**Background**
Children of five and up want a fighting toy that works the moment it is pushed, with no charging and no remote control. We need an inertia-powered battle robot. One push sends it rolling at its opponent while its upper body spins and its fists sweep round. A blow on the chest makes the head fly off, and a tune plays in the fight.

**Goals**
- A push of no more than 0.5 s brings it to 0.5 m/s. Released, it rolls at least 1 m on a hard floor.
- It keeps driving as it meets the edge of a 2 mm play mat.
- Blocked wheels or fists do no harm.
- A fist's blow on the chest throws the head at least 100 mm up. The child puts it back without tools.
- The arms are set by hand, hold any pose up to level, and never strike the wheels.
- The tune starts on a knock and can be switched off. The buyer's melody chip needs 4.5 V.

**Constraints**
- At most 170 mm tall and 190 mm wide with the arms down, and at most 220 g with cells.
- ASTM F963: parts that a child can grip take a pull of 67 N, and the arms a twist of 0.45 N·m. The chest takes a 50 N press, and the body a hand pushing with 30 N.
- The cells can be reached only with a tool, and the screw stays with its cover.
- 100,000 a year, at a factory cost of no more than 3 US dollars.
- The maker is a toy moulder with hand assembly benches. Its moulds open along one line, without side slides, and it has no paint line.

---

**What a fight asks of 220 g**

The hard cases are a stalled wheel or fist, a child leaning on the body with 30 N, and the 67 N pull. The cost aim leaves no room for ball bearings or for shafts turned to order.

**Design decisions**

1. **Store the push at high speed.** Four steel discs, 24 mm across and 6 mm thick together, weigh 21 g. Two spur stages, 47:8 and 41:8, give 30:1. At 0.5 m/s on 44 mm tyres the flywheel turns at 684 rad/s and holds ½ × 1.53×10⁻⁶ × 684² = 0.36 J. With the first stage alone, equal energy needs 26 times the inertia: a disc 54 mm across weighing 109 g. That breaks the mass limit and runs into the axle, 16.5 mm away.

2. **Let the flywheel slip.** Its pinion is loose on the shaft, and an 8 N spring presses it against a collar. Greased, it passes 8 N × 0.08 × 4.6 mm (the friction radii at collar and spring together) ≈ 3 mN·m, or 4.1 N at the tyres. Spin-up then takes 1.53×10⁻⁶ × 684 / 0.003 = 0.35 s. The hand must press down with some 6 N for grip. When the wheels block, the flywheel runs on without stripping teeth.

3. **Put the axle under the waist.** A 12-tooth pinion on the axle gear can then drive a 24-tooth crown gear on the waist shaft directly. An axle further back would be steadier, but needs another shaft and gear pair. The torso turns at half wheel speed, 108 rpm. The price is balance: the centre of mass lies almost over the axle, so with an arm swung back the toy rocks onto a skid under its tail. Two level arms pull back with 20 mN·m, and by estimate the rest of the toy holds against about 9. Ballast over the rollers, 39 mm ahead, would have to weigh 11 / (9.81 × 0.039) = 29 g and take the toy to 224 g, over the limit.

4. **Carry the torso on a wide collar.** If the 2.5 mm waist shaft carried it, a 30 N push at the shoulders, 68 mm above the shaft's bearing, would give 2,050 N·mm / 1.53 mm³ = 1,340 MPa. So the shaft carries only torque. The collar stands on a ring about 30 mm across, and two catches under a shelf of the base hold it down.

5. **Let the torso stall.** Two toothed discs under a 2.2 N spring slip at 2.2 × 4.3 × tan(35° + 11°) ≈ 10 mN·m. A blocked fist costs the tyres only 10 / 2 / 22 = 0.23 N, so the toy rolls on.

6. **Throw the head with a spring.** A 45° wedge behind a chest button with 2.5 mm of travel would lift the head only 2.5 mm. Instead the button slides a latch, which hooks 1.2 mm into the neck stem, out of its notch, and a plunger pushes for 8 mm with 2.9 N falling to 0.5 N. That is 13.7 mJ, enough at best to lift a 5 g head 0.28 m. The button needs about 1.4 N. A level 21 g arm, its centre 100 mm out, carries about 13 mJ, against 1.7 mJ to clear the notch. Under a hard press the button's runners land on four stops in the torso. The latch meets a stop of its own at the same 2.5 mm, so that stop must move back a little before release to spare it.

7. **Give the arms detents, friction and few stops.** The shoulder sits 115 mm up, so arms reaching 100 mm clear the floor. The sideways hinge clicks under a 4.4 N pawl, which holds at least 4.4 × 8.3 × tan 30° = 21 mN·m, twice the 10 mN·m of a level arm. Rubber rings hold the shoulder root and the elbow. The root turns all round, so it has no stop to break. The hinge's stop block takes 450 / 5.4 = 83 N on 10 mm², 8 MPa in shear, and a rib ties it to the screw boss and the cheek's wall against bending. The lower stop stands 4° out, which lets the arm pass the tyres. A 15° stop would clear them easily, but spread the fists to about 198 mm.

8. **Roll over the mat edge.** Two 15 mm rollers run 39 mm ahead of the axle. The tail skid stands 2 mm clear of the floor, so the rollers can rise 2.3 mm before it lifts the tyres.

9. **Keep the circuit in the base.** With the cells in the base, a board in the torso would need sliding contacts at the waist. Three LR44 cells give 4.5 V and weigh 5.7 g. Three AAA cells weigh about 29 g more and take the toy to 224 g. The 16 × 24 mm board carries a shock sensor and drives a 20 mm speaker. For slightly more money, a small step-up regulator on it must feed the chip alone with 4.5 V; the model still has one rail straight from the cells. The cells give under 0.5 A when shorted, so they have over 9 Ω and lose at least 0.15 A × 9 Ω = 1.35 V at the tune's peaks. The diode that blocks reversed cells takes about 0.3 V more. That leaves at most 4.5 − 1.35 − 0.3 = 2.85 V, too little for the chip, but such regulators run from about 1 V. A slide switch shows as a pin on the left hip. Five soldered leads join the parts; two forks hold the long one away from the waist drive.

10. **Split along the mould's line.** Base, torso, head, yokes, forearms and fists part front from rear, so the axle, waist and shoulders lie in seams and need no side slides. Decoration is relief in the moulded colour, since nothing is painted.

**Making 100,000 a year**

- Shells, gearbox, collar and arms: ABS, moulded, with walls of 1.0 to 1.1 mm and draft.
- Gears and clutch discs: acetal against PA6 at every mesh, so like never meshes with like. Latch, plunger, pawls, rollers and the waist clutch's cap are acetal.
- Hubs and roller keepers: PP. Tyres: TPE, stretched over a bead on the hub.
- Shafts: C45 wire, headed and knurled, which costs less than turning. They run in greased plain holes.
- Flywheel discs: DC01, stamped 1.5 mm thick. A 1.84 mm punch would not survive a single 6 mm blank.
- Sound board: FR4, etched and fitted with its parts.
- Cell contacts: 0.15 mm stainless 301, stamped. Springs: stainless 304, coiled.
- Bought: 17 tapping screws of one size, gear pin, six rubber rings, cells, speaker, switch, and the door's screw, washer and insert.

**Assembly and service**

1. Build up the axle, flywheel shaft and waist shaft, with their loose and pressed pieces. Load and grease one gearbox half, close it, and lower the collar over the clutch.
2. Put the rollers and keepers in the base front.
3. Fit the insert, contacts, speaker, board and switch in the base rear, and solder the supply leads. Seat the gearbox and screw the base shut round the collar.
4. Press on the wheels with their tyres.
5. Bond the fist halves, put the rubber rings on the upper arms, and close the forearms round both. Close the yokes round the upper arms and pawls, and stretch on their rings.
6. Lay the button, latch, plunger and arms in the torso front, and close the torso on the collar.
7. Fit the cells and door, bond the head and latch it.

One captive screw opens the cell door. Nothing else is meant for service.

**Check against the brief**

- 0.5 m/s within 0.5 s: 0.35 s by calculation with a greased clutch; to be tested.
- 1 m run: to be tested. It needs a mean drag below 0.36 N; I expect about 1.5 m.
- 2 mm mat: 2.3 mm by geometry, a margin thin enough to be tested.
- Blocked wheels or fists: both clutches slip; wear to be tested. A dry flywheel clutch passes about 7 mN·m and loads the gear pin's post to some 35 MPa, so the grease matters, and how long it lasts must be found before release.
- Head 100 mm up from a fist's blow: to be tested. It refits by pressing down.
- Arms hold any pose: missed at the shoulder hinge, which holds in steps of up to 12° and not between them; the rubber rings are to be tested. Before release the knuckle must lose its grooves and the pawl gain a rubber tip, to hold by friction at any angle; the clicks are lost, and grip and wear are to be tested. The model below doesn't have this change yet: it still has the grooved knuckle and the pawl without a rubber tip. Clearance to the tyres is about 1.6 mm, to be tested.
- Switch: met, it breaks the cells' plus lead. 4.5 V: met at the cells at rest. At the chip it is missed until the board has its regulator, which has to make it from the 2.85 V or less that is left at the tune's peaks. It gets the 1 V it needs while the cells have no more than (4.5 − 0.3 − 1) / 0.15 = 21 Ω; to be tested with worn cells and the speaker at its loudest. How hard a knock starts the tune is to be tested. Contact force drops from 1.4 to 0.8 N on the shortest cells.
- Height: met, 150 mm of 170. Width: met, 171 mm of 190.
- Mass: about 195 g by estimate, under the limit but over my budget of 170 g; to be weighed.
- 67 N pull: about 18 MPa in the shoulder root if its two halves act as one, and 27 MPa in the roller stubs. These, the wheels' press fit, the pull on the head's latch and neck stem, the twist, the 50 N press and the 30 N push are to be tested.
- Cells behind a tool, screw captive: met. A cross-head M2.5 screw shuts the door, and the 6.4 mm washer on its thread can't pass the door's 2.9 mm hole.
- Cost: not costed, so the 3 dollars aren't shown; pieces, moulds and bench time must be priced before release. Stamped discs, headed shafts, plain bearings and one size of tapping screw serve it.
- Other weak spots: the rocking onto the skid, which starts with one arm about 70° back from hanging and whose cure, by lighter arms or an axle further back, is still to be worked out and isn't in the model; and 8-tooth pinions with a contact ratio of only 1.28, or 1.15 with all play taken up, whose running and wear at full flywheel speed are to be tested.

design.py (build123d, millimetres) builds the pieces and their assembly, and ends with product, the parts list, where each made piece names the folder of its shop programs. Its other words: bodies: what moves as one, the first standing still; joins: how the copies of a body hold; joints: a tree, each at 0 in the pose drawn; flexible: thin and springy; stops: copies that meet at the end of a range; couples: gears, screws, belts and cables; followers: pushed along until they touch; rolls: how it runs on the floor; springs: their two ends; cables: drawn only; order: each copy with the way it comes from, and how far; show: about six seconds of the product at work; set: formed after fitting; along: threaded on before the wire is fixed; carries: the load of its use; yearly: how many are made in a year; spec: the ratings, loads, sizes and flows of such a product; drives: what moves each axis; tools: tool points with their payload. Part 1 of 3:

FILE: design.py
"""Battle inertial robot: a push-and-go fighting toy with a flywheel drive, a spinning torso and a head that flies off."""

import math
from functools import cache

from build123d import *


# Shell halves are drawn as seen from outside: x across, y up, z out from the parting plane.
# A block is given by its views: front (x, y), side (y, z) and plan (x, z); a third number rounds that corner.


def both(half):
    """An outline from its half at +x."""
    return [*half, *((-x, *rest) for x, *rest in reversed(half) if x)]


def flip(points, hand=-1):
    return [(hand * x, *rest) for x, *rest in points]


def rect(x0, x1, y0, y1, r=0):
    return [(x0, y0, r), (x1, y0, r), (x1, y1, r), (x0, y1, r)]


def spot(distance, angle, x=0, y=0):
    return x + distance * math.cos(math.radians(angle)), y + distance * math.sin(math.radians(angle))


def hexagon(x, y, across_corners, turn=0):
    return [spot(across_corners / 2, turn + 60 * k, x, y) for k in range(6)]


def slope(angle):
    return math.tan(math.radians(angle))


# Mouldings
wall, light_wall, thin_wall, rib = 1.1, 1.05, 1, 0.95  # shells; base front and gearbox; limbs and wheels; ribs
draft, shut_draft, rib_draft = 1, 2.5, 0.6
reach = 46  # ribs and bosses run this far from the parting, and end in the wall
lip_width, lip_height, lip_play = 0.5, 0.8, 0.1
engrave, blend = 0.3, 0.5
play, shaft_play, grip = 0.1, 0.15, 0.08  # on the diameter of a peg's socket, a greased running bore and a pressed bore
gear_play = 0.1  # on the diameter of the bores that set the 8-tooth meshes
end_play = 0.15  # of a gear between its thrust faces
lead = 0.3  # lead-in chamfers

# Tapping screw ST2.2 x 6.5 and its bosses
screw_d, screw_length, screw_head_d, screw_head_h = 2.2, 6.5, 4.2, 1.83
pilot_d, clear_d, post_d, well_d = 1.7, 2.6, 4.3, 4.7
seat, spigot = 1.2, 0.8
peg_d, peg_length, peg_post_d, socket_d = 2, 2.5, 3.2, 4.1

# Wheels
axle_height, axle_d, axle_length = 22, 2.5, 88
tyre_d, tyre_width, tyre_inner_x = 44, 13, 34
tread_blocks, tread_depth, tread_groove, tread_wave = 26, 0.7, 1, 0.4
tyre_crown, tyre_shoulder = 0.5, 1.8
rim_d, tyre_bore = 40.5, 39.7
bead_z, bead_height, bead_width = 2, 0.7, 1.2  # a bead on the rim lies in a groove of the tyre
spokes, hub_boss_d, hub_plate = 6, 6, 10.6
roller_d, roller_width, roller_web, roller_x, roller_ahead = 15, 3.2, 1.4, 22.5, 39
stub_d, stub_span, stub_mouth, roller_room = 2.4, 7.6, 3, 0.4
fork_half = stub_span / 2 + 0.2
stub_throat, stub_shift = 1.4, 2.7  # the slot narrows ahead of the stubs; they come in from below, this far behind their seat
keeper_top, keeper_flange, keeper_blade, keeper_draft = 2.95, 4.7, 1.7, 0.5  # a channel in the floor that shuts the stubs in

# Base
base_bottom, hip_top, base_top = 4, 63, 71
fender_r, fender_x, wheel_wall_x = 26.5, 39, 33
fender_top = axle_height + fender_r
drum_r, lug_x = 25, 29
fender_side = [(base_bottom, fender_r), (fender_top, fender_r, fender_r), (fender_top, 0)]
fender = dict(front=both([(fender_x, base_bottom), (fender_x, fender_top + 1)]), side=fender_side, lean=shut_draft, sharp=True)
drum = dict(front=both([(26, 56), (26, base_top)]), plan=both([(drum_r, 0), (drum_r, drum_r, drum_r)]), lean=shut_draft)
lugs = dict(front=both([(lug_x, 56), (lug_x, base_top)]), plan=both([(lug_x, 6), (26.5, 8.5)]), lean=shut_draft)
hip_corner, hip_front, louvre_outer, louvre_inner = (31.5, 20), (23.5, 25), (24, 28.5), (11, 32.5)
hip_edge = [(31.5, 54), (29.5, 56), (29.5, hip_top)]
hips = dict(front=both([(26, 39), (31.5, 42), *hip_edge]), plan=both([hip_corner, hip_front]))
base_rim = both([
    (wheel_wall_x, base_bottom), (wheel_wall_x, fender_top), (31.5, fender_top), *hip_edge, (lug_x, hip_top), (lug_x, base_top),
])
buckle_z, knee_z, crotch_z = 35, 38, 33
louvres = dict(front=both([(24, 41), (24, 63.5)]), plan=both([louvre_outer, louvre_inner]), side=[(42, 30), (49, 33, 6), (64, 33)])
codpiece = dict(front=both([(11.5, 40.5), (12, 63.7)]), plan=both([(12, 33.5), (11, buckle_z)]), side=[(40, 33), (45, 35.5, 4), (64, 35.5)])
thighs = dict(
    front=both([(23, 27), (26, 29.5), (26, 47)]),
    plan=both([(26, 30), (21, 38.5), (9, 39), (3, crotch_z)]),
    side=[(27, 33), (31.3, 38.7), (41.4, 37.5), (46.5, 26.5)],
)
shins = dict(front=both([(22, 10), (22, 35)]), plan=both([(22, 31), (20, 35), (9.5, 35.5), (3, crotch_z - 0.2)]))
lame_plan = both([(26, 29), (20.5, 37.7), (9.5, 38.2), (3.2, 34.2), (2.8, 32)])
lames = [
    dict(front=both([(3, 24.3), (9.5, 25.3), (21.5, 25.3), (25.5, 28), (25.5, 30)]), plan=lame_plan, side=[(24, 36), (29, 38)], sharp=True),
    dict(front=both([(3, 20.3), (9.5, 21.3), (22.5, 21.3), (22.3, 26.8)]), plan=lame_plan, side=[(20, 37.5), (27, 35.4)], sharp=True),
    dict(front=both([(3, 16), (21, 16), (23.3, 19), (23.3, 22.8)]), plan=lame_plan, side=[(16, 36.5), (19.5, 37), (23, 35.5)], sharp=True),
]
behind_lames = dict(front=rect(3.5, 21.5, 16, 30), plan=lame_plan, side=[(16, 36.4), (20.5, 36.9), (25.3, 35.9), (29, 37.8)])
feet = dict(
    front=both([(32.5, base_bottom), (32.5, 19)]),
    plan=both([(32.5, 25), (29.3, 43.5), (7, 43.5, 9), (3, 34.5)]),
    side=[(4, 41.5), (8.7, 43), (16.6, 37.5), (18.2, 25)],
)
fender_panel = [(23, 23), (35.3, 23), (35.3, 31), (28.5, 41), (23, 41)]
fender_ledge, fender_wedge = rect(23, 32, 23.8, 24.8), [(26.5, 35), (31, 35), (27.8, 40), (26.5, 40)]
drum_block, drum_window = rect(-4.8, 4.8, 62, 69.7), rect(-4, 4, 64, 69)
scallop_x, scallop_y, scallop_d = 20.5, 72.3, 7
louvre_ribs, louvre_half = [(16.3, 22.3, 59.8), (14.5, 22.3, 55.8), (12, 22.3, 51.8)], 1.1
hip_studs = [(26.2, 59.7, 2.8), (27.4, 50, 4.4)]
buckle, buckle_frame = rect(-6.5, 6.5, 53, 62.5), rect(7.7, 10.6, 41.5, 62.5)
buckle_diamond, hip_oval = both([(0, 54), (2.6, 58), (0, 62)]), rect(2.4, 7.5, 41, 49.5, 2.5)
buckle_slot = rect(3.9, 4.9, 58, 60.6, 0.4)
knee = rect(11, 19, 32.7, 40.7)
leg_strips = [
    both([(2.9, 29.5), (2.5, 40.5)]),
    both([(0, 20), (3.8, 23.8), (2.8, 24.5), (2.8, 29)]),
    both([(0, 10.7), (2.4, 13), (2.4, 17), (2.8, 18), (0.8, 19)]),
]
strip_relief = (1, 1.6, 2.3)
# The lower chevron leaves a land of 0.5 below it and runs out at the sides of its strip
leg_chevrons = [both([(0, 21.2), (2.7, 23.9), (2.3, 24.3), (0, 22)]), both([(0, 12.2), (2.1, 14.2), (2.1, 15), (0, 13)])]
back_z, tail_z, skid_z, skid_width = 28, 35, 33, 4.4
skid_gap = 2  # the tyres keep the floor while the rollers climb a step of 2.3
back = dict(front=both([(25, base_bottom), (25, 63.7)]), plan=both([(25, 24.5), (19.5, back_z)]), lean=shut_draft)
tail = dict(front=both([(7, base_bottom), (7, 15)]), side=[(base_bottom, tail_z), (12, tail_z, 1.5), (15, back_z + 2)], lean=shut_draft)
door_z = back_z - wall
base_screws = [(23.3, 55.3, 24.5), (roller_x, 11.5, 28)]  # x, height, depth of the front wall there
base_joint = 10  # the screw bosses meet this far ahead of the parting

# Sound unit, in the base rear
cell_d, cell_h, cells = 11.6, 5.4, 3  # IEC LR44; bay and contacts take this size
bay_y, bay_floor, bay_half_length, bay_half_width = 51.5, 14.6, 9.8, 6
door_x0, door_x1, door_half_width, door_screw_x, door_cup = -14.5, 18.8, 7.5, 14.8, 2.4
door_tab_half, door_tab_length, door_grips, door_grip_pitch = 3, 1.6, 4, 2.4
door_screw_d, door_screw_length, door_head_d, door_head_h = 2.5, 6, 5, 2.1  # ISO 7045
door_well_d, door_clear_d = door_head_d + 0.4, door_screw_d + 0.4
insert_d, insert_length, insert_boss_d = 3.5, 4, 7  # brass heat-set insert M2.5
washer_d, washer_t = 6.4, 0.4
contact_t, contact_top, contact_tail, contact_tail_width, tail_radius = 0.15, 6.4, 6, 2.4, 0.6
contact_slot, contact_guide, contact_guide_height = 0.55, 1.2, 9
tongue_root, tongue_length, tongue_width, tongue_slot, tongue_radius = -4.4, 8.2, 3, 0.8, 1
tongue_preload = 11  # degrees further than it sits: 1.5 mm and 1.4 N, or 0.8 N on cells of 5.0
clip_x, clip_y, clip_height = 4.5, 56, 3  # forks that keep the long lead away from the waist
door_boss_z = door_z - door_cup - washer_t
speaker_tag_x, speaker_tags, speaker_tag_z = 7.5, (-2, 2), 2.5
speaker_d, speaker_h, speaker_y, speaker_z = 20, 3.6, 28, door_z - 0.6
grille_hole_d, grille_pitch = 1.8, 3.4
board_w, board_h, board_t = 16, 24, 1
board_x, board_y, board_z = 22.5, 29.2, 15
board_screw, board_peg = (-2.5, -8.3), (-4.5, 9)
supply_pads, speaker_pads = [(2.5, 9.8), (5.8, 9.8)], [(5.8, -6.5), (5.8, -9.8)]
switch_y, switch_x, switch_length, switch_width, switch_depth = 64.6, 27.2, 11, 5.4, 5
switch_pin_length, switch_pin_pitch = 3, 3
pin_size, pin_tip_x, pin_travel = 3, 33.5, 2.5

# Gear train; places are (ahead of the axle, height)
module, pressure_angle, shift, backlash = 0.6, 20, 0.4, 0.12
pinion_addendum, wheel_addendum = 0.93, 1.08  # in modules: a contact ratio of 1.28, and 1.15 with all play taken up
axle_teeth, compound_teeth, pinion_teeth = 47, 41, 8
take_off_teeth, crown_teeth = 12, 24
first_centres = module * (axle_teeth + pinion_teeth) / 2
second_centres = module * (compound_teeth + pinion_teeth) / 2
first_angle, second_angle = 16, 90
axle_at = (0, axle_height)
compound_at = spot(first_centres, first_angle, *axle_at)
flywheel_at = spot(second_centres, second_angle, *compound_at)
gear_pin_d, gear_pin_length, pin_play = 2, 14, 0.04  # it stands still between two blind bores
shaft_d, journal_d = 2.2, 1.9  # the flywheel's shaft under its pinion, and under its discs and in its bearings
flywheel_d, disc_t, discs, flywheel_x = 24, 1.5, 4, -8.5
disc_bore = journal_d - 0.06
axle_barrel_d, axle_seat_d = 3.6, 2.8  # the gear's bore passes over the wheel's knurl, and stops on the barrel
axle_gear_x, axle_gear_width, compound_x, compound_width = 9.9, 2.6, 13, 2
axle_gear_hub_d, compound_hub_d = 6, 7
gear_case_x, flywheel_case_x, case_pad = 16.6, 9.6, 0.4  # inside faces and their thrust pads
bearing_depth, bearing_boss_d, bearing_boss = 1.9, 4.6, 2.2
shaft_collar_d, shaft_collar_t, pinion_length = 3.6, 0.8, 2.9  # the collar lies inside the pinion's roots, clear of the compound gear
pinion_flange_d, pinion_flange_t, pinion_sleeve_d, sleeve_gap = 7.2, 1, 4.8, 1
ledge_y, bush_top = 38.4, 47
case = [(-16.3, 5.7, 15.5), (6, 5.7, 14), (31.1, 15, 12), (29.4, 55.1, 13.3), (1.9, 55.1, 12), (1.9, ledge_y), (-16.3, ledge_y, 13)]
case_screws = [(25.2, 9.8), (-14.2, 36.5)]
case_pegs = [(-15, 10.5, -1), (28.3, 52.5, 1)]  # shoulder, height, way
case_peg_d, case_peg_length = 3.4, 2.6
crown_inner_r, crown_outer_r, crown_hub_d = 7.1, 8.4, 5
take_off_x = 6
crown_root = axle_height + module * (take_off_teeth / 2 + 1.3)

# Waist
collar_bottom, collar_top, collar_r, collar_top_r = 71.4, 77.4, 24.2, 22.6
collar_steps, collar_notch = (-115, -65, 0, 65, 115, 180), (-90, 0.8)
collar_bands = [(72.6, 74.3, 6.5, 0.7), (74, 75.7, 8, 0.35)]  # top, top and half width of its steps, relief
waist_d, waist_tip_d, waist_collar_d, waist_top = 2.5, 2, 4.8, 75.5
tower_r, tower_bottom, tower_top, well_r = 9.7, 62.2, 82.6, 8.3  # the collar's hub turns in the base
thrust_r, thrust_top = 14.6, 71.3  # the collar stands on a ring
catch_top, catch = 64.6, both([(5, 7), (5, 12), (2, 13)])  # two catches under a shelf of the base hold it down
shelf_y, shelf_half, shelf_web_x = catch_top + 0.3, 13, 12
ear_r, ear_width, ear_bottom = 13, 7, 80.6  # two ears hold the torso on it
clutch_y, clutch_teeth, clutch_tooth, clutch_flank, clutch_keys = 64.5, 8, 0.7, 35, 4
driver_r, driver_t, driven_r, driven_t, key_r, key_width, key_top = 5.6, 1.5, 7.5, 2, 6, 1.6, 69
cap_y, cap_d, collar_ribs = 74, 8, 4

# Torso
belt_bottom, belt_top, pauldron_bottom, neck_floor, shoulder_top = 77.5, 88.5, 107.3, 119.2, 133.5
chest_z, belt_z, pauldron_z, neck_x, flank_x = 18.5, 23, 22, 14.5, 31.5
shoulder_y, shoulder_x = 115.5, 55
flank = [(26, belt_bottom), (26, belt_top), (30, belt_top), (flank_x, 107)]
torso_rim = both([*flank, (flank_x, shoulder_top), (neck_x, shoulder_top), (neck_x, neck_floor)])
belt = dict(front=both([(26, belt_bottom), (26, belt_top + 0.7)]), plan=both([(26, 13), (21, 21, 3), (0, belt_z, 90)]), lean=shut_draft)
chest = dict(
    front=both([(21, 82), (25.4, belt_top), *flank[2:], (flank_x, neck_floor)]),
    plan=both([(flank_x, 15.5), (29, chest_z)]),
    lean=shut_draft,
)
pauldron = dict(
    front=rect(neck_x, flank_x, pauldron_bottom, shoulder_top),
    plan=[(neck_x, pauldron_z), (28.8, pauldron_z), (flank_x, chest_z)],
    side=[(107, 21), (124.3, pauldron_z, 1), (131.5, 15, 5), (shoulder_top, 5)],
    lean=shut_draft,
)
pauldron_lug = dict(front=rect(20.8, 25.4, 128, 136), side=[(128, 17), (135.5, 13, 2), (136.5, 6)])
pauldron_step = dict(front=rect(20, 26.2, 128, 134.8), side=[(128, 16), (134, 12.4, 2), (135, 6)])
neck_nick = [(7.4, 119.3), (8, 118.8), (9, 118.8), (9.6, 119.3)]
rib_panel = dict(
    front=[(16, 89), (29.2, 89), (30.5, 107), (15, 107)],
    plan=[(15, 18), (18.5, 22), (26.3, 22), (30.5, 17)],
    side=[(89, 20.5), (106, 21.8), (107.5, 20)],
)
rib_x, rib_dots, rib_dot_d = 22.4, (93.5, 97.5, 101.5), 2.2
rib_plate, rib_slot = rect(rib_x - 3.2, rib_x + 3.2, 90.5, 104.5), rect(rib_x - 1.8, rib_x + 1.8, 91.5, 103.6, 1.2)
breast_foot = both([(7.5, 86.4), (15, 94.5), (15, 106), (9.6, 113.3)])
breast_top, breast_z = both([(3.8, 88), (9.2, 99.8), (9.4, 105.8), (6, 110.3)]), 23.5
collar_plate, collar_stud = both([(2, 115.5), (3, 114.3), (8, 114.3), (5.5, 117.3)]), hexagon(12, 115.8, 4.2)
belt_lines = [
    both([(0, 82.3), (5.5, 84.5), (14.5, 84.5), (14.5, 85.1), (5.4, 85.1), (0, 83)]),
    both([(0, 80.9), (5.7, 83.1), (5.7, 83.6), (0, 81.5)]),
    both([(3.5, 78.9), (4.2, 80.4), (0, 79.9)]),
]
belt_wing, belt_dot_y = [(4.5, 81), (6, 82), (8, 80.6), (17, 80.6), (17, 81.2), (8.2, 81.2), (6, 82.7), (4.2, 81.5)], 85.3
turbine_x, turbine_y, turbine_d, turbine_h, turbine_teeth, turbine_ball = 22.3, 116.5, 12.5, 4, 12, 3.6
dome_x, dome_wall = 37, 3
dome_profile = [(28, 13.5), (30.5, 13.5), (34.5, 11.5, 8), (dome_x, 8.8)]
dome_gap = rect(28, 40, shoulder_y - 12.7, shoulder_y + 12.7)
dome_panels = [[(32, -3.4), (35.8, -2), (35.8, 2), (32, 3.4)], [(32, 5.6), (35.8, 4.2), (35.8, 6.8), (32, 9.3)]]
torso_screws = [(23, 126, 19), (22.4, 95, 20)]
torso_joint, dome_rib_y = 2, 12.5
back_scale, pack_z, nape_z = 0.85, 18, 13.8
pack = dict(front=both([(9, 90), (14, 95), (14, 111), (10, 116)]), plan=both([(14, 16), (11, pack_z)]))
pack_y, pack_ribs, pack_rib_pitch = 103, 5, 3.5
nape = both([(neck_x + 1, 117), (neck_x + 1, 130), (12.3, 138.7)])
nape_side = dict(front=rect(neck_x - 1, neck_x + 3, pauldron_bottom, shoulder_top), side=pauldron["side"], lean=shut_draft, sharp=True)

# Head release
button = both([(1.9, 89), (7.4, 100.3), (7.7, 105.3), (4.7, 108.7)])
button_z, button_back, button_travel, head_travel = 25.5, chest_z - 2 * wall, 2.5, 30
button_gem = both([(0, 100.3), (2.2, 103), (1.2, 104.7)])
button_lines = [
    [(0, 97.3), (3, 94.3), (3.2, 94.8), (0, 98)],
    [(3.8, 100.6), (6, 98.9), (6.2, 99.4), (4.1, 101)],
    [(3.2, 105.6), (3.6, 105.2), (5.2, 106.4), (4.8, 106.8)],
]
slider_y, slider_t, slider_half, slider_tail, hook = 103.6, 1.6, 9.7, 9, 1.2
button_flange_x, button_flange_y, button_rests = 9.6, (88.8, 110), (98, 105)
runner_end, button_stops = 6, (89.2, 108)  # two runners guide the button, and land on four stops of the torso rear
tongue_half, tongue_z, slider_stop_x, spring_post_z = 2.5, 21, 4.5, 11.8
stem_half, stem_half_depth, stem_bottom, notch_height = 4, 3, 100.6, slider_t + 0.9
stem_rib, stem_groove, stem_root = 1.6, 3.4, 6.5  # three ribs; the outer two run on into the head
guide_x, guide_top, stem_guide_y, spring_shelf = 10, 110.4, 106.8, tower_top + 0.2
plunger_stop, plunger_stroke, plunger_half_t, plunger_seat = 102.3, 8, 0.8, 91.8
front_stop = rect(guide_x - play, guide_x + rib + play, plunger_stop - 1, stem_guide_y)  # the torso front stops the plunger
stop_relief = 0.3  # the torso rear closes this far clear of the stopped plunger

# Head, from its underside up
head_overtravel = 0.6  # it can be pressed this far past its catch
head_y, head_half = neck_floor + head_overtravel, 14
skull = dict(
    front=both([(11, 4), (11, 25.3, 1.5), (8.5, 26.6)]),
    plan=both([(11, 7, 3), (5, 12.3, 6), (0, 13)]),
    side=[(4, 13.5), (23.5, 13.5, 3), (26.8, 9)],
)
ears = dict(front=both([(13, 4.7), (head_half, 7), (head_half, 19.5), (10, 21)]), plan=both([(head_half, 4), (11, 7)]))
cheeks = dict(
    front=both([(12.7, 4.9), (13.8, 7.5), (13.8, 12.5)]),
    plan=both([(14, 7), (11.5, 10.5), (4, 13.7)]),
    side=[(5, 13), (7, 14), (10.5, 14), (13, 11.5)],
)
jaw = dict(front=both([(10, 0), (10, 9)]), plan=both([(10, 8), (7, 11.5)]))
crest = dict(front=both([(5, 23), (5, 26), (3.7, 29.8)]), side=[(23, 10.5), (27.4, 10.5), (30, 7.5)])
mouth_guard = dict(
    front=both([(4.1, 0.4), (4.1, 17.3)]),
    plan=both([(4.1, 16.5), (3.1, 17.7)]),
    side=[(0, 17), (14, 17.5), (17.3, 13)],
    sharp=True,
)
brow = both([(0, 21), (3, 23.6), (9.7, 23.4), (9.7, 24.8), (3.5, 25.3), (0, 24.4)])
eyes = [[(2.6, 18.6), (3.6, 17.8), (6.3, 18.7), (9.4, 20.7), (7.4, 22.7)], [(3, 13.1), (7, 13.2), (9.5, 14.2), (7.2, 15.4), (3, 15.9)]]
cheek_pad = [(5.3, 7.5), (11.5, 7.5), (12, 10.5), (9, 11.3), (5.3, 10.2)]
crest_recess = rect(-2.2, 2.2, 27.2, 28.7)
guard_recesses = [rect(-1.3, 1.3, 9.3, 12.3), rect(-2, 2, 2, 4), rect(-2, 2, 5, 7)]
face_relief = 0.2
head_pegs = [(6, 19), (-6, 10.5)]

# Yoke, from the shoulder hinge; the torso lies toward -x
cheek_r, cheek_z, slot_half, slot_x, stub_r, hex_size = 9.3, 11.5, 3.1, -6.3, 7, 7.2
cheek_notches, cheek_notch = 5, [(5.6, -1), (7.7, -2.2), (8, 0), (7.7, 2.2), (5.6, 1)]
stub_band_x = -15
stub_end = dome_x - shoulder_x + 0.1
journal_r, flange_r, flange_t = 5.7, 7.3, 2.3
flange_x, root_ring_x = stub_end - dome_wall - 0.25, stub_end - dome_wall / 2
root_ring, elbow_ring = (9, 1.5), (3, 1)  # ISO 3601 rings, bore and cord
pawl_d, pawl_length, pawl_nose, pawl_seat_x = 3.3, 9.2, 0.2, -21.2
pawl_bore, pawl_spigot = pawl_d + shaft_play, (2.1, 2.4)
fence_x, fence_height, fence_t = -18.3, 1.8, 1.2  # a fence round the pawl's spring, which also keys the halves together
stop_inner_r, stop_outer_r, stop_half = 4, 6.8, 19  # the shoulder's stop block and its half angle

# Upper arm, from the shoulder hinge
knuckle_r, knuckle_half, clicks, click_depth = 8.6, 2.9, 30, 0.45
first_click, click_flank = 3, 30  # the grooves and the pawl's nose are 120 degrees, and don't lock themselves
upper_length, elbow_out, elbow_half, elbow_r = 39.5, 6.5, 7.3, 3.5
upper_front = [
    (-5.5, -4), (-5, -14, 30), (elbow_out - elbow_half, -25.5, 6), (elbow_out - elbow_half, -50), (elbow_out + elbow_half, -50),
    (elbow_out + elbow_half, -29, 30), (10.5, -12, 30), (8.2, -1.5),
]
knuckle_pocket, knuckle_spoke = (3.6, 7), 20  # radii of its pockets, angle between them
biceps_z = 5
biceps_side = [(-26, elbow_r), (-21.5, biceps_z, 3), (0, biceps_z)]
arm_pockets = [  # outline, floor
    ([(-3.9, -10.6), (1.8, -11), (3.4, -21), (-1.2, -21)], 4),
    ([(2.8, -10.7), (6, -9.3), (8.3, -7.1), (11, -21), (4.4, -21)], 4),
    ([(-0.9, -22), (11.2, -22), (12.5, -31), (0.4, -31), (0.4, -25.5)], 2.4),
    (rect(0.4, 12.6, -41, -32), 2.2),
    (rect(0.4, 12.6, -46.8, -42), 2.2),
]
biceps_plates = [[(-2.6, -12), (1.6, -12), (2.6, -19.5), (-1.6, -19.5)], [(2.8, -12), (7, -12), (8, -19.5), (3.8, -19.5)]]
biceps_frame = 0.8
trunnion_r, trunnion_length, ring_groove = 2.2, 3.1, 1.4
ring_x = elbow_half + 1.5
heel, heel_stop_half = 8.5, 6  # the upper arm runs past the elbow, and meets a rib when the arm is straight

# Forearm and fist, from the elbow; +x is outward
cuff_top, cuff_r, barrel_r, wrist_y = 3.5, 17, 14.3, -39
barrel_profile = [(0, cuff_top + 1.5), (cuff_r, cuff_top - 0.3, 0.8), (cuff_r, -8.3, 0.8), (barrel_r, -10.5), (barrel_r, -32), (0, -32)]
barrel_band = both([(15, -9), (15, -14.3), (6.5, -14.3), (4.3, -11.9)])
barrel_flute = rect(0.5, 1.6, -17.8, -12.6, 0.5)
wristband = dict(
    front=[(-17.5, -36.3), (-13.5, wrist_y), (18, wrist_y), (18, -26.5), (-17.5, -26.5)],
    plan=[(-16.8, 0), (-16.8, 16.8, 16.8), (17, 16.8, 12), (17.3, 0)],
    side=[(wrist_y, 11.5), (-35.8, 17.2), (-26, 17.2)],
    lean=shut_draft,
)
side_block = dict(front=[(9, -30), (17, -30), (19.3, -26.5, 1), (19.3, -11, 1.5), (9, -11)], plan=[(9, 9), (16.5, 8, 1), (19.5, 5.5)])
side_slot = rect(15, 18, -25, -13, 1.2)
slot_backing = rect(14.2, 18.8, -25.8, -11.5)  # the wall is thicker behind the slot, up into the block's top
bolt_plate, bolt_x, bolt_y, bolt_size = rect(-7.5, 7.5, -6.2, 0.5, 0.8), 4.1, -2.8, 5.6
bolt_bridge = rect(-2.5, 2.5, -3.9, -1.7)
cuff_pad, wrist_pad = [(10.7, -4.2), (19, -5.5), (19, -0.3), (10.7, -0.8)], [(-9.5, -33.5), (-19, -34.3), (-19, -29), (-9.5, -29.5)]
claw = [(-3, -0.3), (5, -1.1), (12.5, -1.1), (15.2, -0.4), (15.2, 0.4), (12.5, 1.1), (5, 1.1), (-3, 0.3)]
claw_rows, claw_beads = (-29.3, -33.8), (6.5, 8.2, 9.9, 11.6)
forearm_screws, forearm_joint = [(0, -16, 14), (0, -32.8, 16.5)], 4
fist_top, fist_tip = wrist_y - 0.1, -60.3
fingers = [(13.5, -42), (-9, -42), (-11.8, -50), (-11.5, -56.5, 4), (-6, fist_tip, 7), (5, fist_tip, 12), (14.6, -54.5, 7)]
palm = [(14.8, -36), (-10.3, -36), (-14.4, -43.5, 5), (-14.2, -51, 3.2), (-4, -49.8), (14.8, -54, 3.2)]
fist_hole = [(0.8, -42, 1), (-5.2, -44, 1.5), (-5.6, -48.5, 0.6), (-3.8, -49.7), (-2.6, -52.3, 1), (1.8, -52.8, 1), (5.4, -50.5, 0.8)]
fist_z, fist_bevel, finger_z = 11, 2.3, 4.6
knuckle_mark = [(8, -51.5), (11, -51.5), (8.8, -54.3)]
creases = [
    [(-4.5, -49.3), (-10.5, -49.9), (-10.5, -50.6), (-4.5, -50)], rect(7.9, 8.5, -62, -54.8), rect(0, 0.6, -62, -57.6),
    rect(-7.4, -6.8, -62, -57.8),
]
wrist_half, wrist_z, wrist_flange, wrist_rib, wrist_flange_y = 7, 4.5, 2, 5, wrist_y + thin_wall + 0.35
fist_pegs, fist_tie = [(9.5, -44.5), (-9.8, -46)], rect(-2.8, 2.2, -42.3, -40)

# Springs: wire, outside diameter, active coils, free length
flywheel_spring = (0.7, 6.7, 8, 20.5)  # 8 N: the clutch passes 3 mN m greased and 7.4 dry
waist_spring = (0.45, 6.5, 4, 13)
ejector_spring = (0.4, 4.6, 10, 17.5)  # 2.9 N cocked, and nearly free at the plunger's stop
button_spring = (0.25, 3.6, 9, 15)
pawl_spring = (0.4, 3.1, 4, 5.4)

shoulder_lift, elbow_bend = 90, 60  # the roots turn all round
hang = 4
arm_pose = {1: (37, 0, 49), -1: (34, first_click, 49)}


# Sketches and features that many pieces share


def outline(points, inset=0):
    """A face through corners (x, y) or (x, y, radius), with every edge moved inward by inset."""
    corners = [Vector(p[0], p[1]) for p in points]
    around = list(zip(corners[-1:] + corners, corners, corners[1:] + corners[:1]))
    if sum(a.cross(b).Z for a, b, _ in around) < 0:
        return outline(points[::-1], inset)
    turns = []
    for (a, b, c), point in zip(around, points):
        into, out = (b - a).normalized(), (c - b).normalized()
        inward = Vector(0, 0, 1).cross(into + out)
        corner = b + inward * (inset / (1 + into.dot(out)))
        bend = math.atan2(into.cross(out).Z, into.dot(out))
        r = max(point[2] - inset * math.copysign(1, bend), 0) if point[2:] and point[2] else 0
        leg, rise = r * math.tan(abs(bend) / 2), r / math.cos(bend / 2) - r
        turns.append((corner - into * leg, corner + inward.normalized() * math.copysign(rise, bend), corner + out * leg))
    edges = []
    for (start, middle, end), following in zip(turns, turns[1:] + turns[:1]):
        if (end - start).length > 1e-6:
            edges.append(Edge.make_three_point_arc(start, middle, end))
        if (following[0] - end).length > 1e-6:
            edges.append(Edge.make_line(end, following[0]))
    return Face(Wire(edges))


def prism(points, z0, z1, lean=0, inset=0):
    """The outline at z0, drawn to z1; it narrows on the way by the angle lean, or widens if that is negative."""
    if lean < 0:
        return prism(points, z1, z0, -lean, inset + abs(z1 - z0) * slope(lean))
    with BuildPart() as drawn:
        extrude(outline(points, inset), amount=abs(z1 - z0), taper=lean)
    return (drawn.part if z1 > z0 else drawn.part.mirror(Plane.XY)).moved(Pos(0, 0, z0))


def rod(x, y, z0, z1, d, lean=0):
    """A round feature along z, d across at z0."""
    start, length = Plane((x, y, z0), z_dir=(0, 0, z1 - z0)), abs(z1 - z0)
    return Solid.make_cone(d / 2, d / 2 - length * slope(lean), length, start) if lean else Solid.make_cylinder(d / 2, length, start)


def turned(profile, axis, arc=360):
    """An outline in the XY plane, revolved about that plane's X or Y axis toward +z."""
    with BuildPart() as body:
        revolve(outline(profile), axis, arc)
    return body.part


def upright(profile):
    """A body of revolution about z from its outline (radius, z)."""
    with BuildPart() as body:
        revolve(Plane.XZ * outline(profile), Axis.Z)
    return body.part


def closed(contour):
    """A side or plan contour, run on past both ends and closed behind the parting plane."""
    first, last = (Vector(a[:2]) + (Vector(a[:2]) - Vector(b[:2])).normalized() * 1.5 for a, b in (contour[:2], contour[:-3:-1]))
    return [(first.X, -5), (first.X, first.Y), *contour[1:-1], (last.X, last.Y), (last.X, -5)]


def block(views, inset=0):
    """A block of armour: its front view drawn out with draft, trimmed to its side and plan views."""
    contours = [(plane, views[name]) for name, plane in (("side", Plane.YZ), ("plan", Plane.XZ)) if name in views]
    depth = min(max(p[1] for p in contour) for _, contour in contours) + 2
    with BuildPart() as body:
        extrude(outline(views["front"], inset), amount=depth, taper=views.get("lean", draft))
        for plane, contour in contours:
            extrude(plane.offset(-200) * outline(closed(contour), inset), amount=400, dir=plane.z_dir, mode=Mode.INTERSECT)
        if not inset and not views.get("sharp"):
            fillet(body.edges().filter_by_position(Axis.Z, 0.1, reach), blend)
    return body.part


def paired(*features):
    """Features and their mirror images across the middle."""
    return [*features, *(feature.mirror(Plane.YZ) for feature in features)]


def raised(points, z, crown):
    """Relief with this outline at depth z, whose top follows the body crown."""
    return prism(points, 0, z + 4, rib_draft, -z * slope(rib_draft)) & crown


def sunk(points, floor):
    """A recess with this outline, down to the body floor."""
    return prism(points, 1, reach, -rib_draft, 0.1) - floor


def web(x0, x1, y0, y1, z0):
    """An inner rib from its edge at z0 to the wall."""
    return prism(rect(x0, x1, y0, y1), z0, reach, -rib_draft)


def past_parting(*features):
    """What reaches of inner ribs into the other half."""
    return [feature.split(Plane.XY, Keep.BOTTOM) for feature in features]


def sideways(points, x0, x1):
    """A side view (y, z), drawn along x."""
    with BuildPart() as drawn:
        extrude(Plane.YZ.offset(x0) * outline(points), amount=x1 - x0, dir=(1, 0, 0))
    return drawn.part


def post(x, y, z0, d=post_d):
    return rod(x, y, z0, reach, d, -rib_draft)


def pilot(x, y, z0, z1):
    r = pilot_d / 2
    return upright([(0, z0), (r + lead, z0), (r, z0 + lead), (r - (z1 - z0) * slope(rib_draft), z1), (0, z1)]).moved(Pos(x, y))


def well_tube(x, y, joint, top=reach):
    """The boss that takes a screw's head; joint is where it meets the other half's post."""
    return rod(x, y, joint - spigot, top, well_d + 2 * rib, -rib_draft)


def well_bore(x, y, joint):
    return rod(x, y, joint + seat, reach, well_d, -rib_draft)


def well_foot(x, y, joint):
    """The socket for the post's end, and the screw's hole."""
    r, mouth = post_d / 2 + play, joint - spigot
    return upright([
        (0, mouth), (r + lead, mouth), (r, mouth + lead), (r, joint), (clear_d / 2, joint), (clear_d / 2, joint + seat),
        (0, joint + seat),
    ]).moved(Pos(x, y))


def peg(x, y):
    r = peg_d / 2
    return upright([(0, 0), (r, 0), (r, lead - peg_length), (r - lead, -peg_length), (0, -peg_length)]).moved(Pos(x, y))


def socket_bore(x, y, depth):
    r = (peg_d + play) / 2
    return upright([(0, 0), (r + lead, 0), (r, lead), (r - depth * slope(rib_draft), depth), (0, depth)]).moved(Pos(x, y))


def lip(rim):
    return prism(rim, 0, -lip_height, inset=wall - lip_width) - prism(rim, 0, -lip_height, inset=wall)


def rebate(rim):
    return prism(rim, 0, lip_height + lip_play, inset=wall - lip_width - lip_play)


def across(x0, x1, y, d, z=0):
    """A cylinder along x."""
    return Solid.make_cylinder(d / 2, x1 - x0, Plane((x0, y, z), z_dir=(1, 0, 0)))


def along(y0, y1, x, d, z=0):
    """A cylinder along y."""
    return Solid.make_cylinder(d / 2, y1 - y0, Plane((x, y0, z), z_dir=(0, 1, 0)))


def hollow(blocks, inset=wall):
    with BuildPart() as room:
        add([block(views, inset) for views in blocks])
    return room.part


# Base


def base_bosses():
    return [(hand * x, y, depth) for x, y, depth in base_screws for hand in (1, -1)]


def base_tie(x, y, z):
    """A rib from a screw boss to the side wall."""
    return web(x, wheel_wall_x, y - wall / 2, y + wall / 2, z)


def hood(inset=0):
    with BuildPart() as body:
        add(block(fender, inset))
        fillet(
            [e for e in body.edges() if abs(e.center().X) > wheel_wall_x and e.center().Z > 1 and e.center().Y > base_bottom + 2],
            blend + engrave,
        )
    return body.part


def wheel_wells(t):
    """The room under each fender, open to the side and below."""
    arch = [(-5, fender_r), *fender_side[1:]]
    return paired(
        prism(
            rect(wheel_wall_x, fender_x + 5, -5, fender_top + 5), 0, reach, rib_draft,
        ) & block(dict(front=rect(0, 60, -9, 60), side=arch), t)
    )


def roller_pocket(grown=0):
    """The roller's room, or grown the walls round it, whose roof runs up into the top of the foot."""
    half, z = roller_width / 2 + roller_room, roller_ahead - roller_d / 2 - stub_shift - roller_room
    return prism(rect(roller_x - half, roller_x + half, -3, roller_d + roller_room + grown), z - grown, reach, -rib_draft, -grown)


def stub_window():
    """The mouth of the stubs' slot in the toe; its throat is narrower than the stubs."""
    y, z = roller_d / 2, roller_ahead + stub_d / 2
    half = [(stub_throat / 2 - 0.05, z - 0.8), (stub_throat / 2, z + 0.6), (stub_mouth / 2, z + 1.6), (stub_mouth / 2 + 0.1, reach)]
    return sideways([(y + v, depth) for v, depth in both(half)], roller_x - fork_half, roller_x + fork_half)


def stub_way():
    """The stubs' seat, open to the rear, and the slot in the floor through which they and their keeper come."""
    y, r, z = roller_d / 2, stub_d / 2 + play, roller_ahead
    seat_half = [(r, z - r), (r, z + r, r - 0.05)]
    return [
        sideways([(y + v, *rest) for v, *rest in both(seat_half)], roller_x - fork_half, roller_x + fork_half),
        prism(rect(roller_x - fork_half, roller_x + fork_half, 0, y + r), z - stub_d / 2, 0, -keeper_draft),
    ]


def waist_shelf():
    """A shelf under the deck, boxed to it by webs: the collar's hub turns in both, and its catches run under the shelf."""
    webs = [web(x - wall / 2, x + wall / 2, shelf_y + 0.5, base_top, 0) for x in (-shelf_web_x, 0, shelf_web_x)]
    return [web(-shelf_half, shelf_half, shelf_y, shelf_y + wall, 0), *webs]


@cache
def base_skin():
    """The outside that both halves of the base have in common."""
    with BuildPart() as skin:
        add([hood(), block(drum), block(lugs), block(hips)])
        add(along(base_top - 1, thrust_top, 0, 2 * (thrust_r + rib + 0.5)) & prism(rect(-20, 20, 60, 80), 0, 20))
        add(paired(rod(scallop_x, scallop_y, 8, reach, scallop_d, -draft) - block(drum, engrave)), mode=Mode.SUBTRACT)
    return skin.part


def base_room(t):
    with BuildPart() as room:
        add(block(fender, t))
        extrude(outline(rect(-wheel_wall_x, wheel_wall_x, -5, 60), t), amount=reach, taper=rib_draft, mode=Mode.INTERSECT)
        add(hollow([drum, lugs, hips], t))
        behind_scallop = rod(scallop_x, scallop_y, 7, reach, scallop_d + 2 * t, -draft) - block(drum, t + engrave)
        add(waist_shelf() + paired(behind_scallop), mode=Mode.SUBTRACT)
    return room.part


def slanted_face(inner, outer):
    """The upright plane through two corners of a plan view, with its origin on the middle of the robot."""
    rise = (outer[1] - inner[1]) / (outer[0] - inner[0])
    return Plane((0, 0, inner[1] - rise * inner[0]), x_dir=(1, 0, rise), z_dir=(-rise, 0, 1))


@cache
def base_front_skin():
    louvre_face, hip_face = slanted_face(louvre_inner, louvre_outer), slanted_face(hip_front, hip_corner)
    ribs = [rect(x0 / louvre_face.x_dir.X, x1 / louvre_face.x_dir.X, y - louvre_half, y + louvre_half, 1) for x0, x1, y in louvre_ribs]
    with BuildPart() as skin:
        add(base_skin())
        add(paired(raised(fender_panel, fender_r, block(fender, -0.6))))
        add(paired(raised(fender_ledge, fender_r, block(fender, -1.1)), raised(fender_wedge, 20, block(fender, -1.1))))
        add(raised(drum_block, drum_r, block(drum, -1.2)))
        add(sunk(drum_window, block(drum, -0.6)), mode=Mode.SUBTRACT)
        add([block(views) for views in (louvres, codpiece, thighs, shins, feet, *lames)])
        add(paired(*(louvre_face * prism(points, -0.2, 0.8, 30) for points in ribs)))
        add(paired(*(hip_face * rod(x / hip_face.x_dir.X, y, -0.2, 0.7, d + 0.6, 35) for x, y, d in hip_studs)))
        add([prism(buckle, buckle_z, buckle_z + 1, 20), prism(buckle_diamond, buckle_z + 1, buckle_z + 2, 45)])
        add(paired(raised(buckle_frame, buckle_z, block(codpiece, -0.7)), raised(hip_oval, buckle_z, block(codpiece, -1))))
        add(paired(prism(knee, knee_z - 0.6, knee_z + 0.9, 20), prism(knee, knee_z + 0.9, knee_z + 1.5, 40, 1.2)))
        add([prism(strip, crotch_z - 0.5, crotch_z + proud, 12) for strip, proud in zip(leg_strips, strip_relief)])
        for line, proud in zip(leg_chevrons, strip_relief[1:]):
            add(prism(line, crotch_z + proud, crotch_z + proud - engrave), mode=Mode.SUBTRACT)
        add(paired(prism(buckle_slot, buckle_z + 1, buckle_z + 0.6)), mode=Mode.SUBTRACT)
        add(paired(roller_pocket()), mode=Mode.SUBTRACT)
        add(paired(stub_window()), mode=Mode.SUBTRACT)
    return skin.part


def switch_cradle():
    """Ribs that hold the slide switch behind the wall of the left hip; past its ends the lowest one joins the hip's top."""
    x0, y0, y1 = switch_x - switch_depth - 0.05, switch_y - switch_width / 2 - 0.05, switch_y + switch_width / 2 + 0.05
    z = switch_length / 2 + 0.05
    inner, under, over, edge = x0 - wall, y0 - wall, y1 + wall, z - 1.5
    return [
        web(inner, lug_x, under, y0, edge), web(inner, lug_x, y1, over, edge), web(inner, x0, under, over, edge),
        web(inner, lug_x, switch_y - 0.6, switch_y + 0.6, z), web(inner, lug_x, under, y0 + wall, z),
    ]


def waist_opening():
    return along(shelf_y - 1, base_top + 2, 0, 2 * (tower_r + play))


def base_notches(hand):
    """Openings in the seam for the axle, the collar and the side pin."""
    half = pin_size / 2 + end_play
    slot = prism(flip(rect(switch_x, lug_x + 2, switch_y - half, switch_y + half), hand), -2, half + pin_travel / 2)
    return [across(-fender_x, fender_x, axle_height, axle_d + 0.8), waist_opening(), slot]


def case_socket(shoulder, y, top):
    """A tube for one of the gearbox's pegs, and its bore."""
    r, z = (case_peg_d + play) / 2, abs(shoulder) + 0.05
    return post(0, y, z, 2 * (r + 1)), upright([
        (0, z), (r + lead, z), (r, z + lead), (r, z + case_peg_length), (r - 0.2, top), (0, top),
    ]).moved(Pos(0, y))


def make_base_front():
    tube, tube_bore = case_socket(*case_pegs[1][:2], buckle_z - light_wall)
    fork = web(roller_x - fork_half - light_wall, roller_x + fork_half + light_wall, 0, base_screws[1][1], roller_ahead - stub_d)
    with BuildPart() as room:
        add([base_room(light_wall), hollow([louvres, codpiece, thighs, shins, feet], light_wall), *paired(block(behind_lames, light_wall))])
        add(paired(prism(knee, drum_r, knee_z + 1.4 - light_wall, draft, 1.6)))
        add(paired(roller_pocket(light_wall), fork), mode=Mode.SUBTRACT)
        add([post(x, y, base_joint) for x, y, _ in base_bosses()] + [tube], mode=Mode.SUBTRACT)
        add(paired(*(base_tie(x, y, depth - 6) for x, y, depth in base_screws)), mode=Mode.SUBTRACT)
        add(switch_cradle(), mode=Mode.SUBTRACT)
    with BuildPart() as shell:
        add(base_front_skin())
        add([room.part, *wheel_wells(light_wall)], mode=Mode.SUBTRACT)
        add(rebate(base_rim), mode=Mode.SUBTRACT)
        add([pilot(x, y, base_joint, depth - 1.5) for x, y, depth in base_bosses()], mode=Mode.SUBTRACT)
        add([tube_bore, *base_notches(1)], mode=Mode.SUBTRACT)
        add(paired(*stub_way()), mode=Mode.SUBTRACT)
    return shell.part


def door_outline():
    return rect(door_x0, door_x1, bay_y - door_half_width, bay_y + door_half_width, 2)


def bay_outline():
    return rect(-bay_half_length, bay_half_length, bay_y - bay_half_width, bay_y + bay_half_width)


def skid_plan(z1):
    """The keel under the tail, seen from behind and drawn back to z1."""
    return prism(rect(-skid_width / 2, skid_width / 2, -40, base_bottom + 5), 0, z1, shut_draft)


@cache
def base_rear_skin():
    keel = [
        (base_bottom + 1, 0), (base_bottom, 0), (3.6, skid_z - 7), (skid_gap, skid_z - 2, 3), (skid_gap + 0.1, skid_z + 1, 1.5),
        (base_bottom + 2.2, skid_z + 2),
    ]
    with BuildPart() as skin:
        extrude(Plane.YZ.offset(-5) * outline(keel), amount=10, dir=(1, 0, 0))
        add(skid_plan(skid_z + 3), mode=Mode.INTERSECT)
        add([base_skin(), block(back), block(tail)])
        add(prism(door_outline(), door_z, reach, inset=-play), mode=Mode.SUBTRACT)
        add([
            prism(bay_outline(), bay_floor, reach, -rib_draft),
            rod(door_screw_x, bay_y, door_boss_z, reach, door_well_d + 2 * rib + 0.3, -draft),
        ], mode=Mode.SUBTRACT)
        add(rod(door_screw_x, bay_y, door_boss_z, door_boss_z - insert_length - 1.5, insert_d, rib_draft), mode=Mode.SUBTRACT)
        # Ribs that keep the contacts upright in their slots
        x, y0, y1 = bay_half_length - contact_slot, bay_half_width - contact_guide, bay_half_width + 0.5
        add(paired(*(
            prism(rect(x - rib - 0.1, x, bay_y + way * y0, bay_y + way * y1), bay_floor, bay_floor + contact_guide_height, rib_draft)
            for way in (1, -1)
        )))
    return skin.part


def speaker_seat():
    r, rim = speaker_d / 2 + play, speaker_z - 1.9
    return upright([
        (r - rib, reach), (r - rib, speaker_z), (r, speaker_z), (r, rim), (r + 1.2, rim), (r + 1.2, reach),
    ]).moved(Pos(0, speaker_y))


def lead_clip():
    """A fork on the floor of the cell bay; a lead is pressed down into its notch."""
    foot, top = bay_floor - wall + 0.2, bay_floor - wall - clip_height
    half = [(0.35, foot - 1), (0.75, top), (1.95, top), (2, foot)]
    return sideways([(clip_y + v, z) for v, z in both(half)], clip_x - 0.65, clip_x + 0.65)


def make_base_rear():
    tube, tube_bore = case_socket(*case_pegs[0][:2], tail_z - 2 * wall)
    board_posts = [(board_x - x, board_y + y) for x, y in (board_screw, board_peg)]
    with BuildPart() as room:
        add([base_room(wall), hollow([back, tail])])
        add([well_tube(x, y, -base_joint) for x, y, _ in base_bosses()], mode=Mode.SUBTRACT)
        add([tube, web(-wall / 2, wall / 2, 0, case_pegs[0][1], 2 - case_pegs[0][0])], mode=Mode.SUBTRACT)
        # The lower bosses are tied to the floor, by ribs that also back the rollers' keepers
        add(paired(base_tie(*base_screws[0][:2], 2), web(roller_x - 0.6, roller_x + 0.6, 0, base_screws[1][1], 0)), mode=Mode.SUBTRACT)
        add([cradle.mirror(Plane.YZ) for cradle in switch_cradle()], mode=Mode.SUBTRACT)
        # Cell bay, the ledge for its door, and the boss for the door's screw
        add([
            prism(bay_outline(), bay_floor - wall, reach, -rib_draft, -wall),
            prism(door_outline(), door_z - wall, reach, -draft, -wall),
        ], mode=Mode.SUBTRACT)
        add([
            post(door_screw_x, bay_y, door_boss_z - wall, door_well_d + 4 * rib + 0.4),
            post(door_screw_x, bay_y, door_boss_z - insert_length - 1.5 - wall, insert_boss_d),
        ], mode=Mode.SUBTRACT)
        add([
            web(bay_half_length, door_screw_x, bay_y - rib, bay_y + rib, door_boss_z - insert_length - 1.5 - wall),
            web(door_screw_x, base_screws[0][0] - 2.5, bay_y + 1, bay_y + 4.5, door_boss_z - wall + 0.2),
        ], mode=Mode.SUBTRACT)
        add(paired(lead_clip()), mode=Mode.SUBTRACT)
        # Seat of the speaker and posts for the board
        add(speaker_seat(), mode=Mode.SUBTRACT)
        add([post(*board_posts[0], board_z), post(*board_posts[1], board_z, peg_post_d)], mode=Mode.SUBTRACT)
    with BuildPart() as shell:
        add(base_rear_skin())
        add([room.part, *wheel_wells(wall)], mode=Mode.SUBTRACT)
        add(
            [lip(base_rim), peg(*board_posts[1]).moved(Pos(0, 0, board_z))] + [well_tube(x, y, -base_joint, 0) for x, y, _ in base_bosses()]
        )
        add([cut(x, y, -base_joint) for x, y, _ in base_bosses() for cut in (well_bore, well_foot)], mode=Mode.SUBTRACT)
        add([tube_bore, pilot(*board_posts[0], board_z, board_z + screw_length + 2), *base_notches(-1)], mode=Mode.SUBTRACT)
        # Openings for the contacts' tails and the door's tab
        tail_half = contact_tail_width / 2 + 0.1
        add(paired(prism(
            rect(bay_half_length - 1, bay_half_length, bay_y - tail_half, bay_y + tail_half), bay_floor - 2, bay_floor,
        )), mode=Mode.SUBTRACT)
        add(prism(
            rect(door_x0 - door_tab_length - 1, -bay_half_length - wall - play, bay_y - door_tab_half - 0.2, bay_y + door_tab_half + 0.2),
            door_z - 2, door_z,
        ), mode=Mode.SUBTRACT)
        # Speaker grille
        with BuildSketch(Plane.XY.offset(door_z)):
            with Locations((0, speaker_y)):
                Circle(grille_hole_d / 2)
                for ring in (1, 2):
                    with PolarLocations(ring * grille_pitch, 6 * ring):
                        Circle(grille_hole_d / 2)
        extrude(amount=wall, mode=Mode.SUBTRACT)
    return shell.part

def make_cell_door():
    """Its underside lies on z = 0, the middle of the bay on the origin."""
    with BuildPart() as door:
        extrude(outline(rect(door_x0, door_x1, -door_half_width, door_half_width, 2)), amount=wall)
        add(rod(door_screw_x, 0, -door_cup, 0, door_well_d + 2 * rib, -draft))
        add(prism(rect(door_x0, door_x0 + wall, -door_tab_half, door_tab_half), 0, -play))
        add(prism(rect(door_x0 - door_tab_length, door_x0 + wall, -door_tab_half, door_tab_half), -play, -play - wall))
        add(prism(rect(-cells * cell_h / 2, cells * cell_h / 2, -1, 1), 0, -0.4))
        add([rod(door_screw_x, 0, seat - door_cup, wall, door_well_d, -draft), rod(door_screw_x, 0, -5, 0, door_clear_d)], mode=Mode.SUBTRACT)
        with BuildSketch(Plane.XY.offset(wall)):
            with GridLocations(door_grip_pitch, 1, door_grips, 1):
                SlotOverall(9, 1, rotation=90)
        extrude(amount=0.4)
    return door.part


# Wheels; z runs outward along the axle from the tyre's inner face


def rim_bead(r, room=0):
    """The bead on a rim of radius r: square toward the base, with a ramp on the side that the tyre comes from."""
    z0, z1 = bead_z - room, bead_z + bead_width + room
    return [(r, z0), (r + bead_height, z0), (r + bead_height - 0.05, z1), (r, z1 + bead_height)]


def make_wheel_hub():
    """It is pressed on until the axle's end meets the floor of its bore."""
    r, face, depth = rim_d / 2, tyre_width - 0.6, axle_length / 2 - tyre_inner_x
    hole, boss, plate = (axle_d - grip) / 2, hub_boss_d / 2, hub_plate
    profile = [
        (hole + lead, -0.3), (boss - 0.2, -0.3), (boss, plate - thin_wall), (r - 1.1, plate - thin_wall), (r - 0.95, 0),
        (r, 0), *rim_bead(r), (r - 0.1, face - 0.3), (r - 0.4, face), (r - 1.1, face), (r - 1.3, plate),
        (boss + 0.9, plate), (boss + 0.3, face + 0.2, 0.8), (0, face + 0.2), (0, depth), (hole, depth), (hole, 0),
    ]
    with BuildPart() as hub:
        revolve(Plane.XZ * outline(profile), Axis.Z)
        with PolarLocations(0, spokes):
            add(prism([(boss, -1), (r - 1, -1.2), (r - 1, 1.2), (boss, 1)], plate, face - 0.6, 20))
        with PolarLocations(0, spokes, 180 / spokes):
            add(prism([(boss + 1.8, 0, 1.2), (r - 3, -7, 2), (r - 3, 7, 2)], plate - thin_wall, plate), mode=Mode.SUBTRACT)
    return hub.part


def tyre_body(inset=0):
    """The tyre with its crowned shoulder, or with an inset the floor of its tread."""
    r, inside = tyre_d / 2 - inset, tyre_bore / 2
    tread = [(r, 0, 0.8), (r, tyre_width - 5, 12), (r - tyre_crown, tyre_width, tyre_shoulder - inset)]
    return upright([(inside, 0), *tread, (inside, tyre_width), *rim_bead(inside, play)[::-1]])


def make_tyre():
    r, middle, pitch = tyre_d / 2, tyre_width / 2, 360 / tread_blocks
    g, step = tread_groove / 2, r * math.radians(pitch) / 2
    zigzag = both([(0, tread_wave - g), (step + 0.3, -tread_wave - g), (step + 0.3, g - tread_wave), (0, tread_wave + g)])
    with BuildPart() as tyre:
        add(tyre_body())
        tread = Plane((r - tread_depth, 0, middle), x_dir=(0, 1, 0), z_dir=(1, 0, 0))
        outer = tread * prism([(-g, tread_wave), (g, tread_wave), (g + 0.3, middle + 1), (-g - 0.3, middle + 1)], -0.8, 2)
        inner = tread * prism([(-g, -tread_wave), (g, -tread_wave), (g + 0.3, -middle - 1), (-g - 0.3, -middle - 1)], 0, 2)
        with PolarLocations(0, tread_blocks):
            add(tread * prism(zigzag, 0.1, 2), mode=Mode.SUBTRACT)
        outer -= tyre_body(tread_depth)
        with PolarLocations(0, tread_blocks):
            add(outer, mode=Mode.SUBTRACT)
        with PolarLocations(0, tread_blocks, pitch / 2):
            add(inner, mode=Mode.SUBTRACT)
    return tyre.part


def make_roller():
    r, half, stub, tip = roller_d / 2, roller_width / 2, stub_d / 2, stub_span / 2
    side = [
        (0, tip), (stub - lead, tip), (stub, tip - lead), (stub, half + 0.2), (2, half + 0.2), (2.4, roller_web / 2),
        (r - 2.8, roller_web / 2), (r - 2.4, half), (r, half, half - 0.1),
    ]
    with BuildPart() as roller:
        revolve(Plane.XZ * outline([*side, *((x, -z, *rest) for x, z, *rest in reversed(side))]), Axis.Z)
    return roller.part


def keeper_rebate():
    """Room for the lip of the base rear."""
    return prism(rect(-keeper_flange, keeper_flange, -lip_height - play, 0), -light_wall, play)


def make_roller_keeper():
    """Its flanges lie on the floor, at z = 0. It shuts the floor's slot, and its blades, toward -y, stand behind the roller's stubs."""
    tip, floor_end = stub_d / 2 + 1.5 * play - roller_ahead, stub_shift + roller_d / 2 + roller_room - roller_ahead
    half, tail = fork_half - play, -1.5 * play
    wide, end_wall = half - tip * slope(keeper_draft), tail - light_wall
    blade = half - keeper_blade
    channel = both([(wide - light_wall, end_wall), (half - light_wall, floor_end), (blade, tip + 3), (blade, tip)])
    with BuildPart() as keeper:
        add(prism(both([(wide, tail), (half, tip)]), -light_wall, keeper_top))
        add(prism(rect(-keeper_flange, keeper_flange, floor_end + 2, end_wall), 0, light_wall))
        between_blades = prism(channel, -light_wall, keeper_top) - prism(rect(-5, 5, floor_end, 0), -light_wall, 0)
        add([between_blades, keeper_rebate()], mode=Mode.SUBTRACT)
    return keeper.part


# Gearbox; the gears and shafts have their z along the robot's x


def tooth_half_angle(teeth, moved, r):
    """Half the angle that an involute tooth takes up at radius r. A wheel gives all the backlash of its 8-tooth pinion."""
    alpha = math.radians(pressure_angle)
    pitch_r = module * teeth / 2
    local = math.acos(min(pitch_r * math.cos(alpha) / r, 1))
    thickness = module * (math.pi / 2 + 2 * moved * math.tan(alpha)) - backlash * (1 - moved / shift) / 2
    return math.degrees(thickness / (2 * pitch_r) + math.tan(alpha) - alpha - math.tan(local) + local)


def gear_outline(teeth, moved):
    """Involute teeth with the profile shift moved; the first one points along +x."""
    pitch_r = module * teeth / 2
    addendum = {shift: pinion_addendum, 0: 1, -shift: wheel_addendum}[moved]
    root, tip = pitch_r + module * (moved - 1.25), pitch_r + module * (moved + addendum)
    start = max(root, pitch_r * math.cos(math.radians(pressure_angle)))
    involute = [(r, tooth_half_angle(teeth, moved, r)) for r in (start, (start + tip) / 2, tip)]
    edges = []
    for k in range(teeth):
        at, following = k * 360 / teeth, (k + 1) * 360 / teeth
        up, down = [spot(r, at - a) for r, a in involute], [spot(r, at + a) for r, a in involute[::-1]]
        gap = [
            down[2],
            *([spot(root, at + involute[0][1]), spot(root, following - involute[0][1])] if start > root else []),
            spot(start, following - involute[0][1]),
        ]
        edges += [
            Edge.make_three_point_arc(*up), Edge.make_line(up[2], down[0]), Edge.make_three_point_arc(*down),
            *map(Edge.make_line, gap, gap[1:]),
        ]
    return Face(Wire(edges))


def bore(d, z0, z1):
    """A bore with a lead-in at both ends."""
    r, c = d / 2, lead - 0.1
    return upright([(0, z0), (r + c, z0), (r, z0 + lead), (r, z1 - lead), (r + c, z1), (0, z1)])


def blind_bore(d, mouth, floor):
    """A bore with a lead-in at its mouth and a closed floor."""
    r, c = d / 2, math.copysign(lead, floor - mouth)
    return upright([(0, mouth), (r + lead - 0.1, mouth), (r, mouth + c), (r, floor), (0, floor)])


def face_reliefs(teeth, width, hub_r):
    """Thin a wheel's web from both sides, between hub and rim."""
    rim, depth = module * (teeth / 2 - 1.25 - shift) - 1.5, (width - 1.1) / 2
    return [
        upright([(hub_r, z), (rim, z), (rim - 0.2, z + way * depth), (hub_r + 0.2, z + way * depth)]) for z, way in ((0, 1), (width, -1))
    ]


def make_axle_gear():
    """The wheel stands on z = 0; the take-off pinion for the waist hangs below it."""
    length, take_off = gear_case_x - case_pad - end_play - axle_gear_x, take_off_x - axle_gear_x
    with BuildPart() as gear:
        extrude(gear_outline(axle_teeth, -shift), amount=axle_gear_width)
        add(rod(0, 0, axle_gear_width, length, axle_gear_hub_d, draft))
        add(face_reliefs(axle_teeth, axle_gear_width, axle_gear_hub_d / 2 - 0.5)[0], mode=Mode.SUBTRACT)
        add(face_reliefs(axle_teeth, axle_gear_width, axle_gear_hub_d / 2)[1], mode=Mode.SUBTRACT)
        extrude(Pos(0, 0, take_off) * Rot(0, 0, first_angle) * gear_outline(take_off_teeth, 0), amount=axle_gear_width / 2 - take_off)
        add(bore(axle_seat_d - grip, take_off, length), mode=Mode.SUBTRACT)
    return gear.part


def make_compound_gear():
    """The wheel stands on z = 0, the pinion hangs below it."""
    pinion, top = compound_x - axle_gear_x + 0.4, gear_case_x - case_pad - end_play - compound_x
    with BuildPart() as gear:
        extrude(gear_outline(compound_teeth, -shift), amount=compound_width)
        add(face_reliefs(compound_teeth, compound_width, compound_hub_d / 2), mode=Mode.SUBTRACT)
        extrude(gear_outline(pinion_teeth, shift), amount=-pinion)
        add(rod(0, 0, compound_width, top, compound_hub_d))
        add(bore(gear_pin_d + gear_play, -pinion, top), mode=Mode.SUBTRACT)
    return gear.part


def make_flywheel_pinion():
    """Its teeth stand on z = 0. The clutch spring bears on the flange below, and the sleeve reaches nearly to the discs."""
    end = flywheel_spring_x[0] + sleeve_gap - pinion_x
    with BuildPart() as gear:
        extrude(gear_outline(pinion_teeth, shift), amount=pinion_length)
        add([rod(0, 0, 0, -pinion_flange_t, pinion_flange_d), rod(0, 0, -pinion_flange_t, end, pinion_sleeve_d, rib_draft)])
        add([bore(shaft_d + gear_play, end, pinion_length), rod(0, 0, -3, end, shaft_d + gear_play, -rib_draft)], mode=Mode.SUBTRACT)
    return gear.part
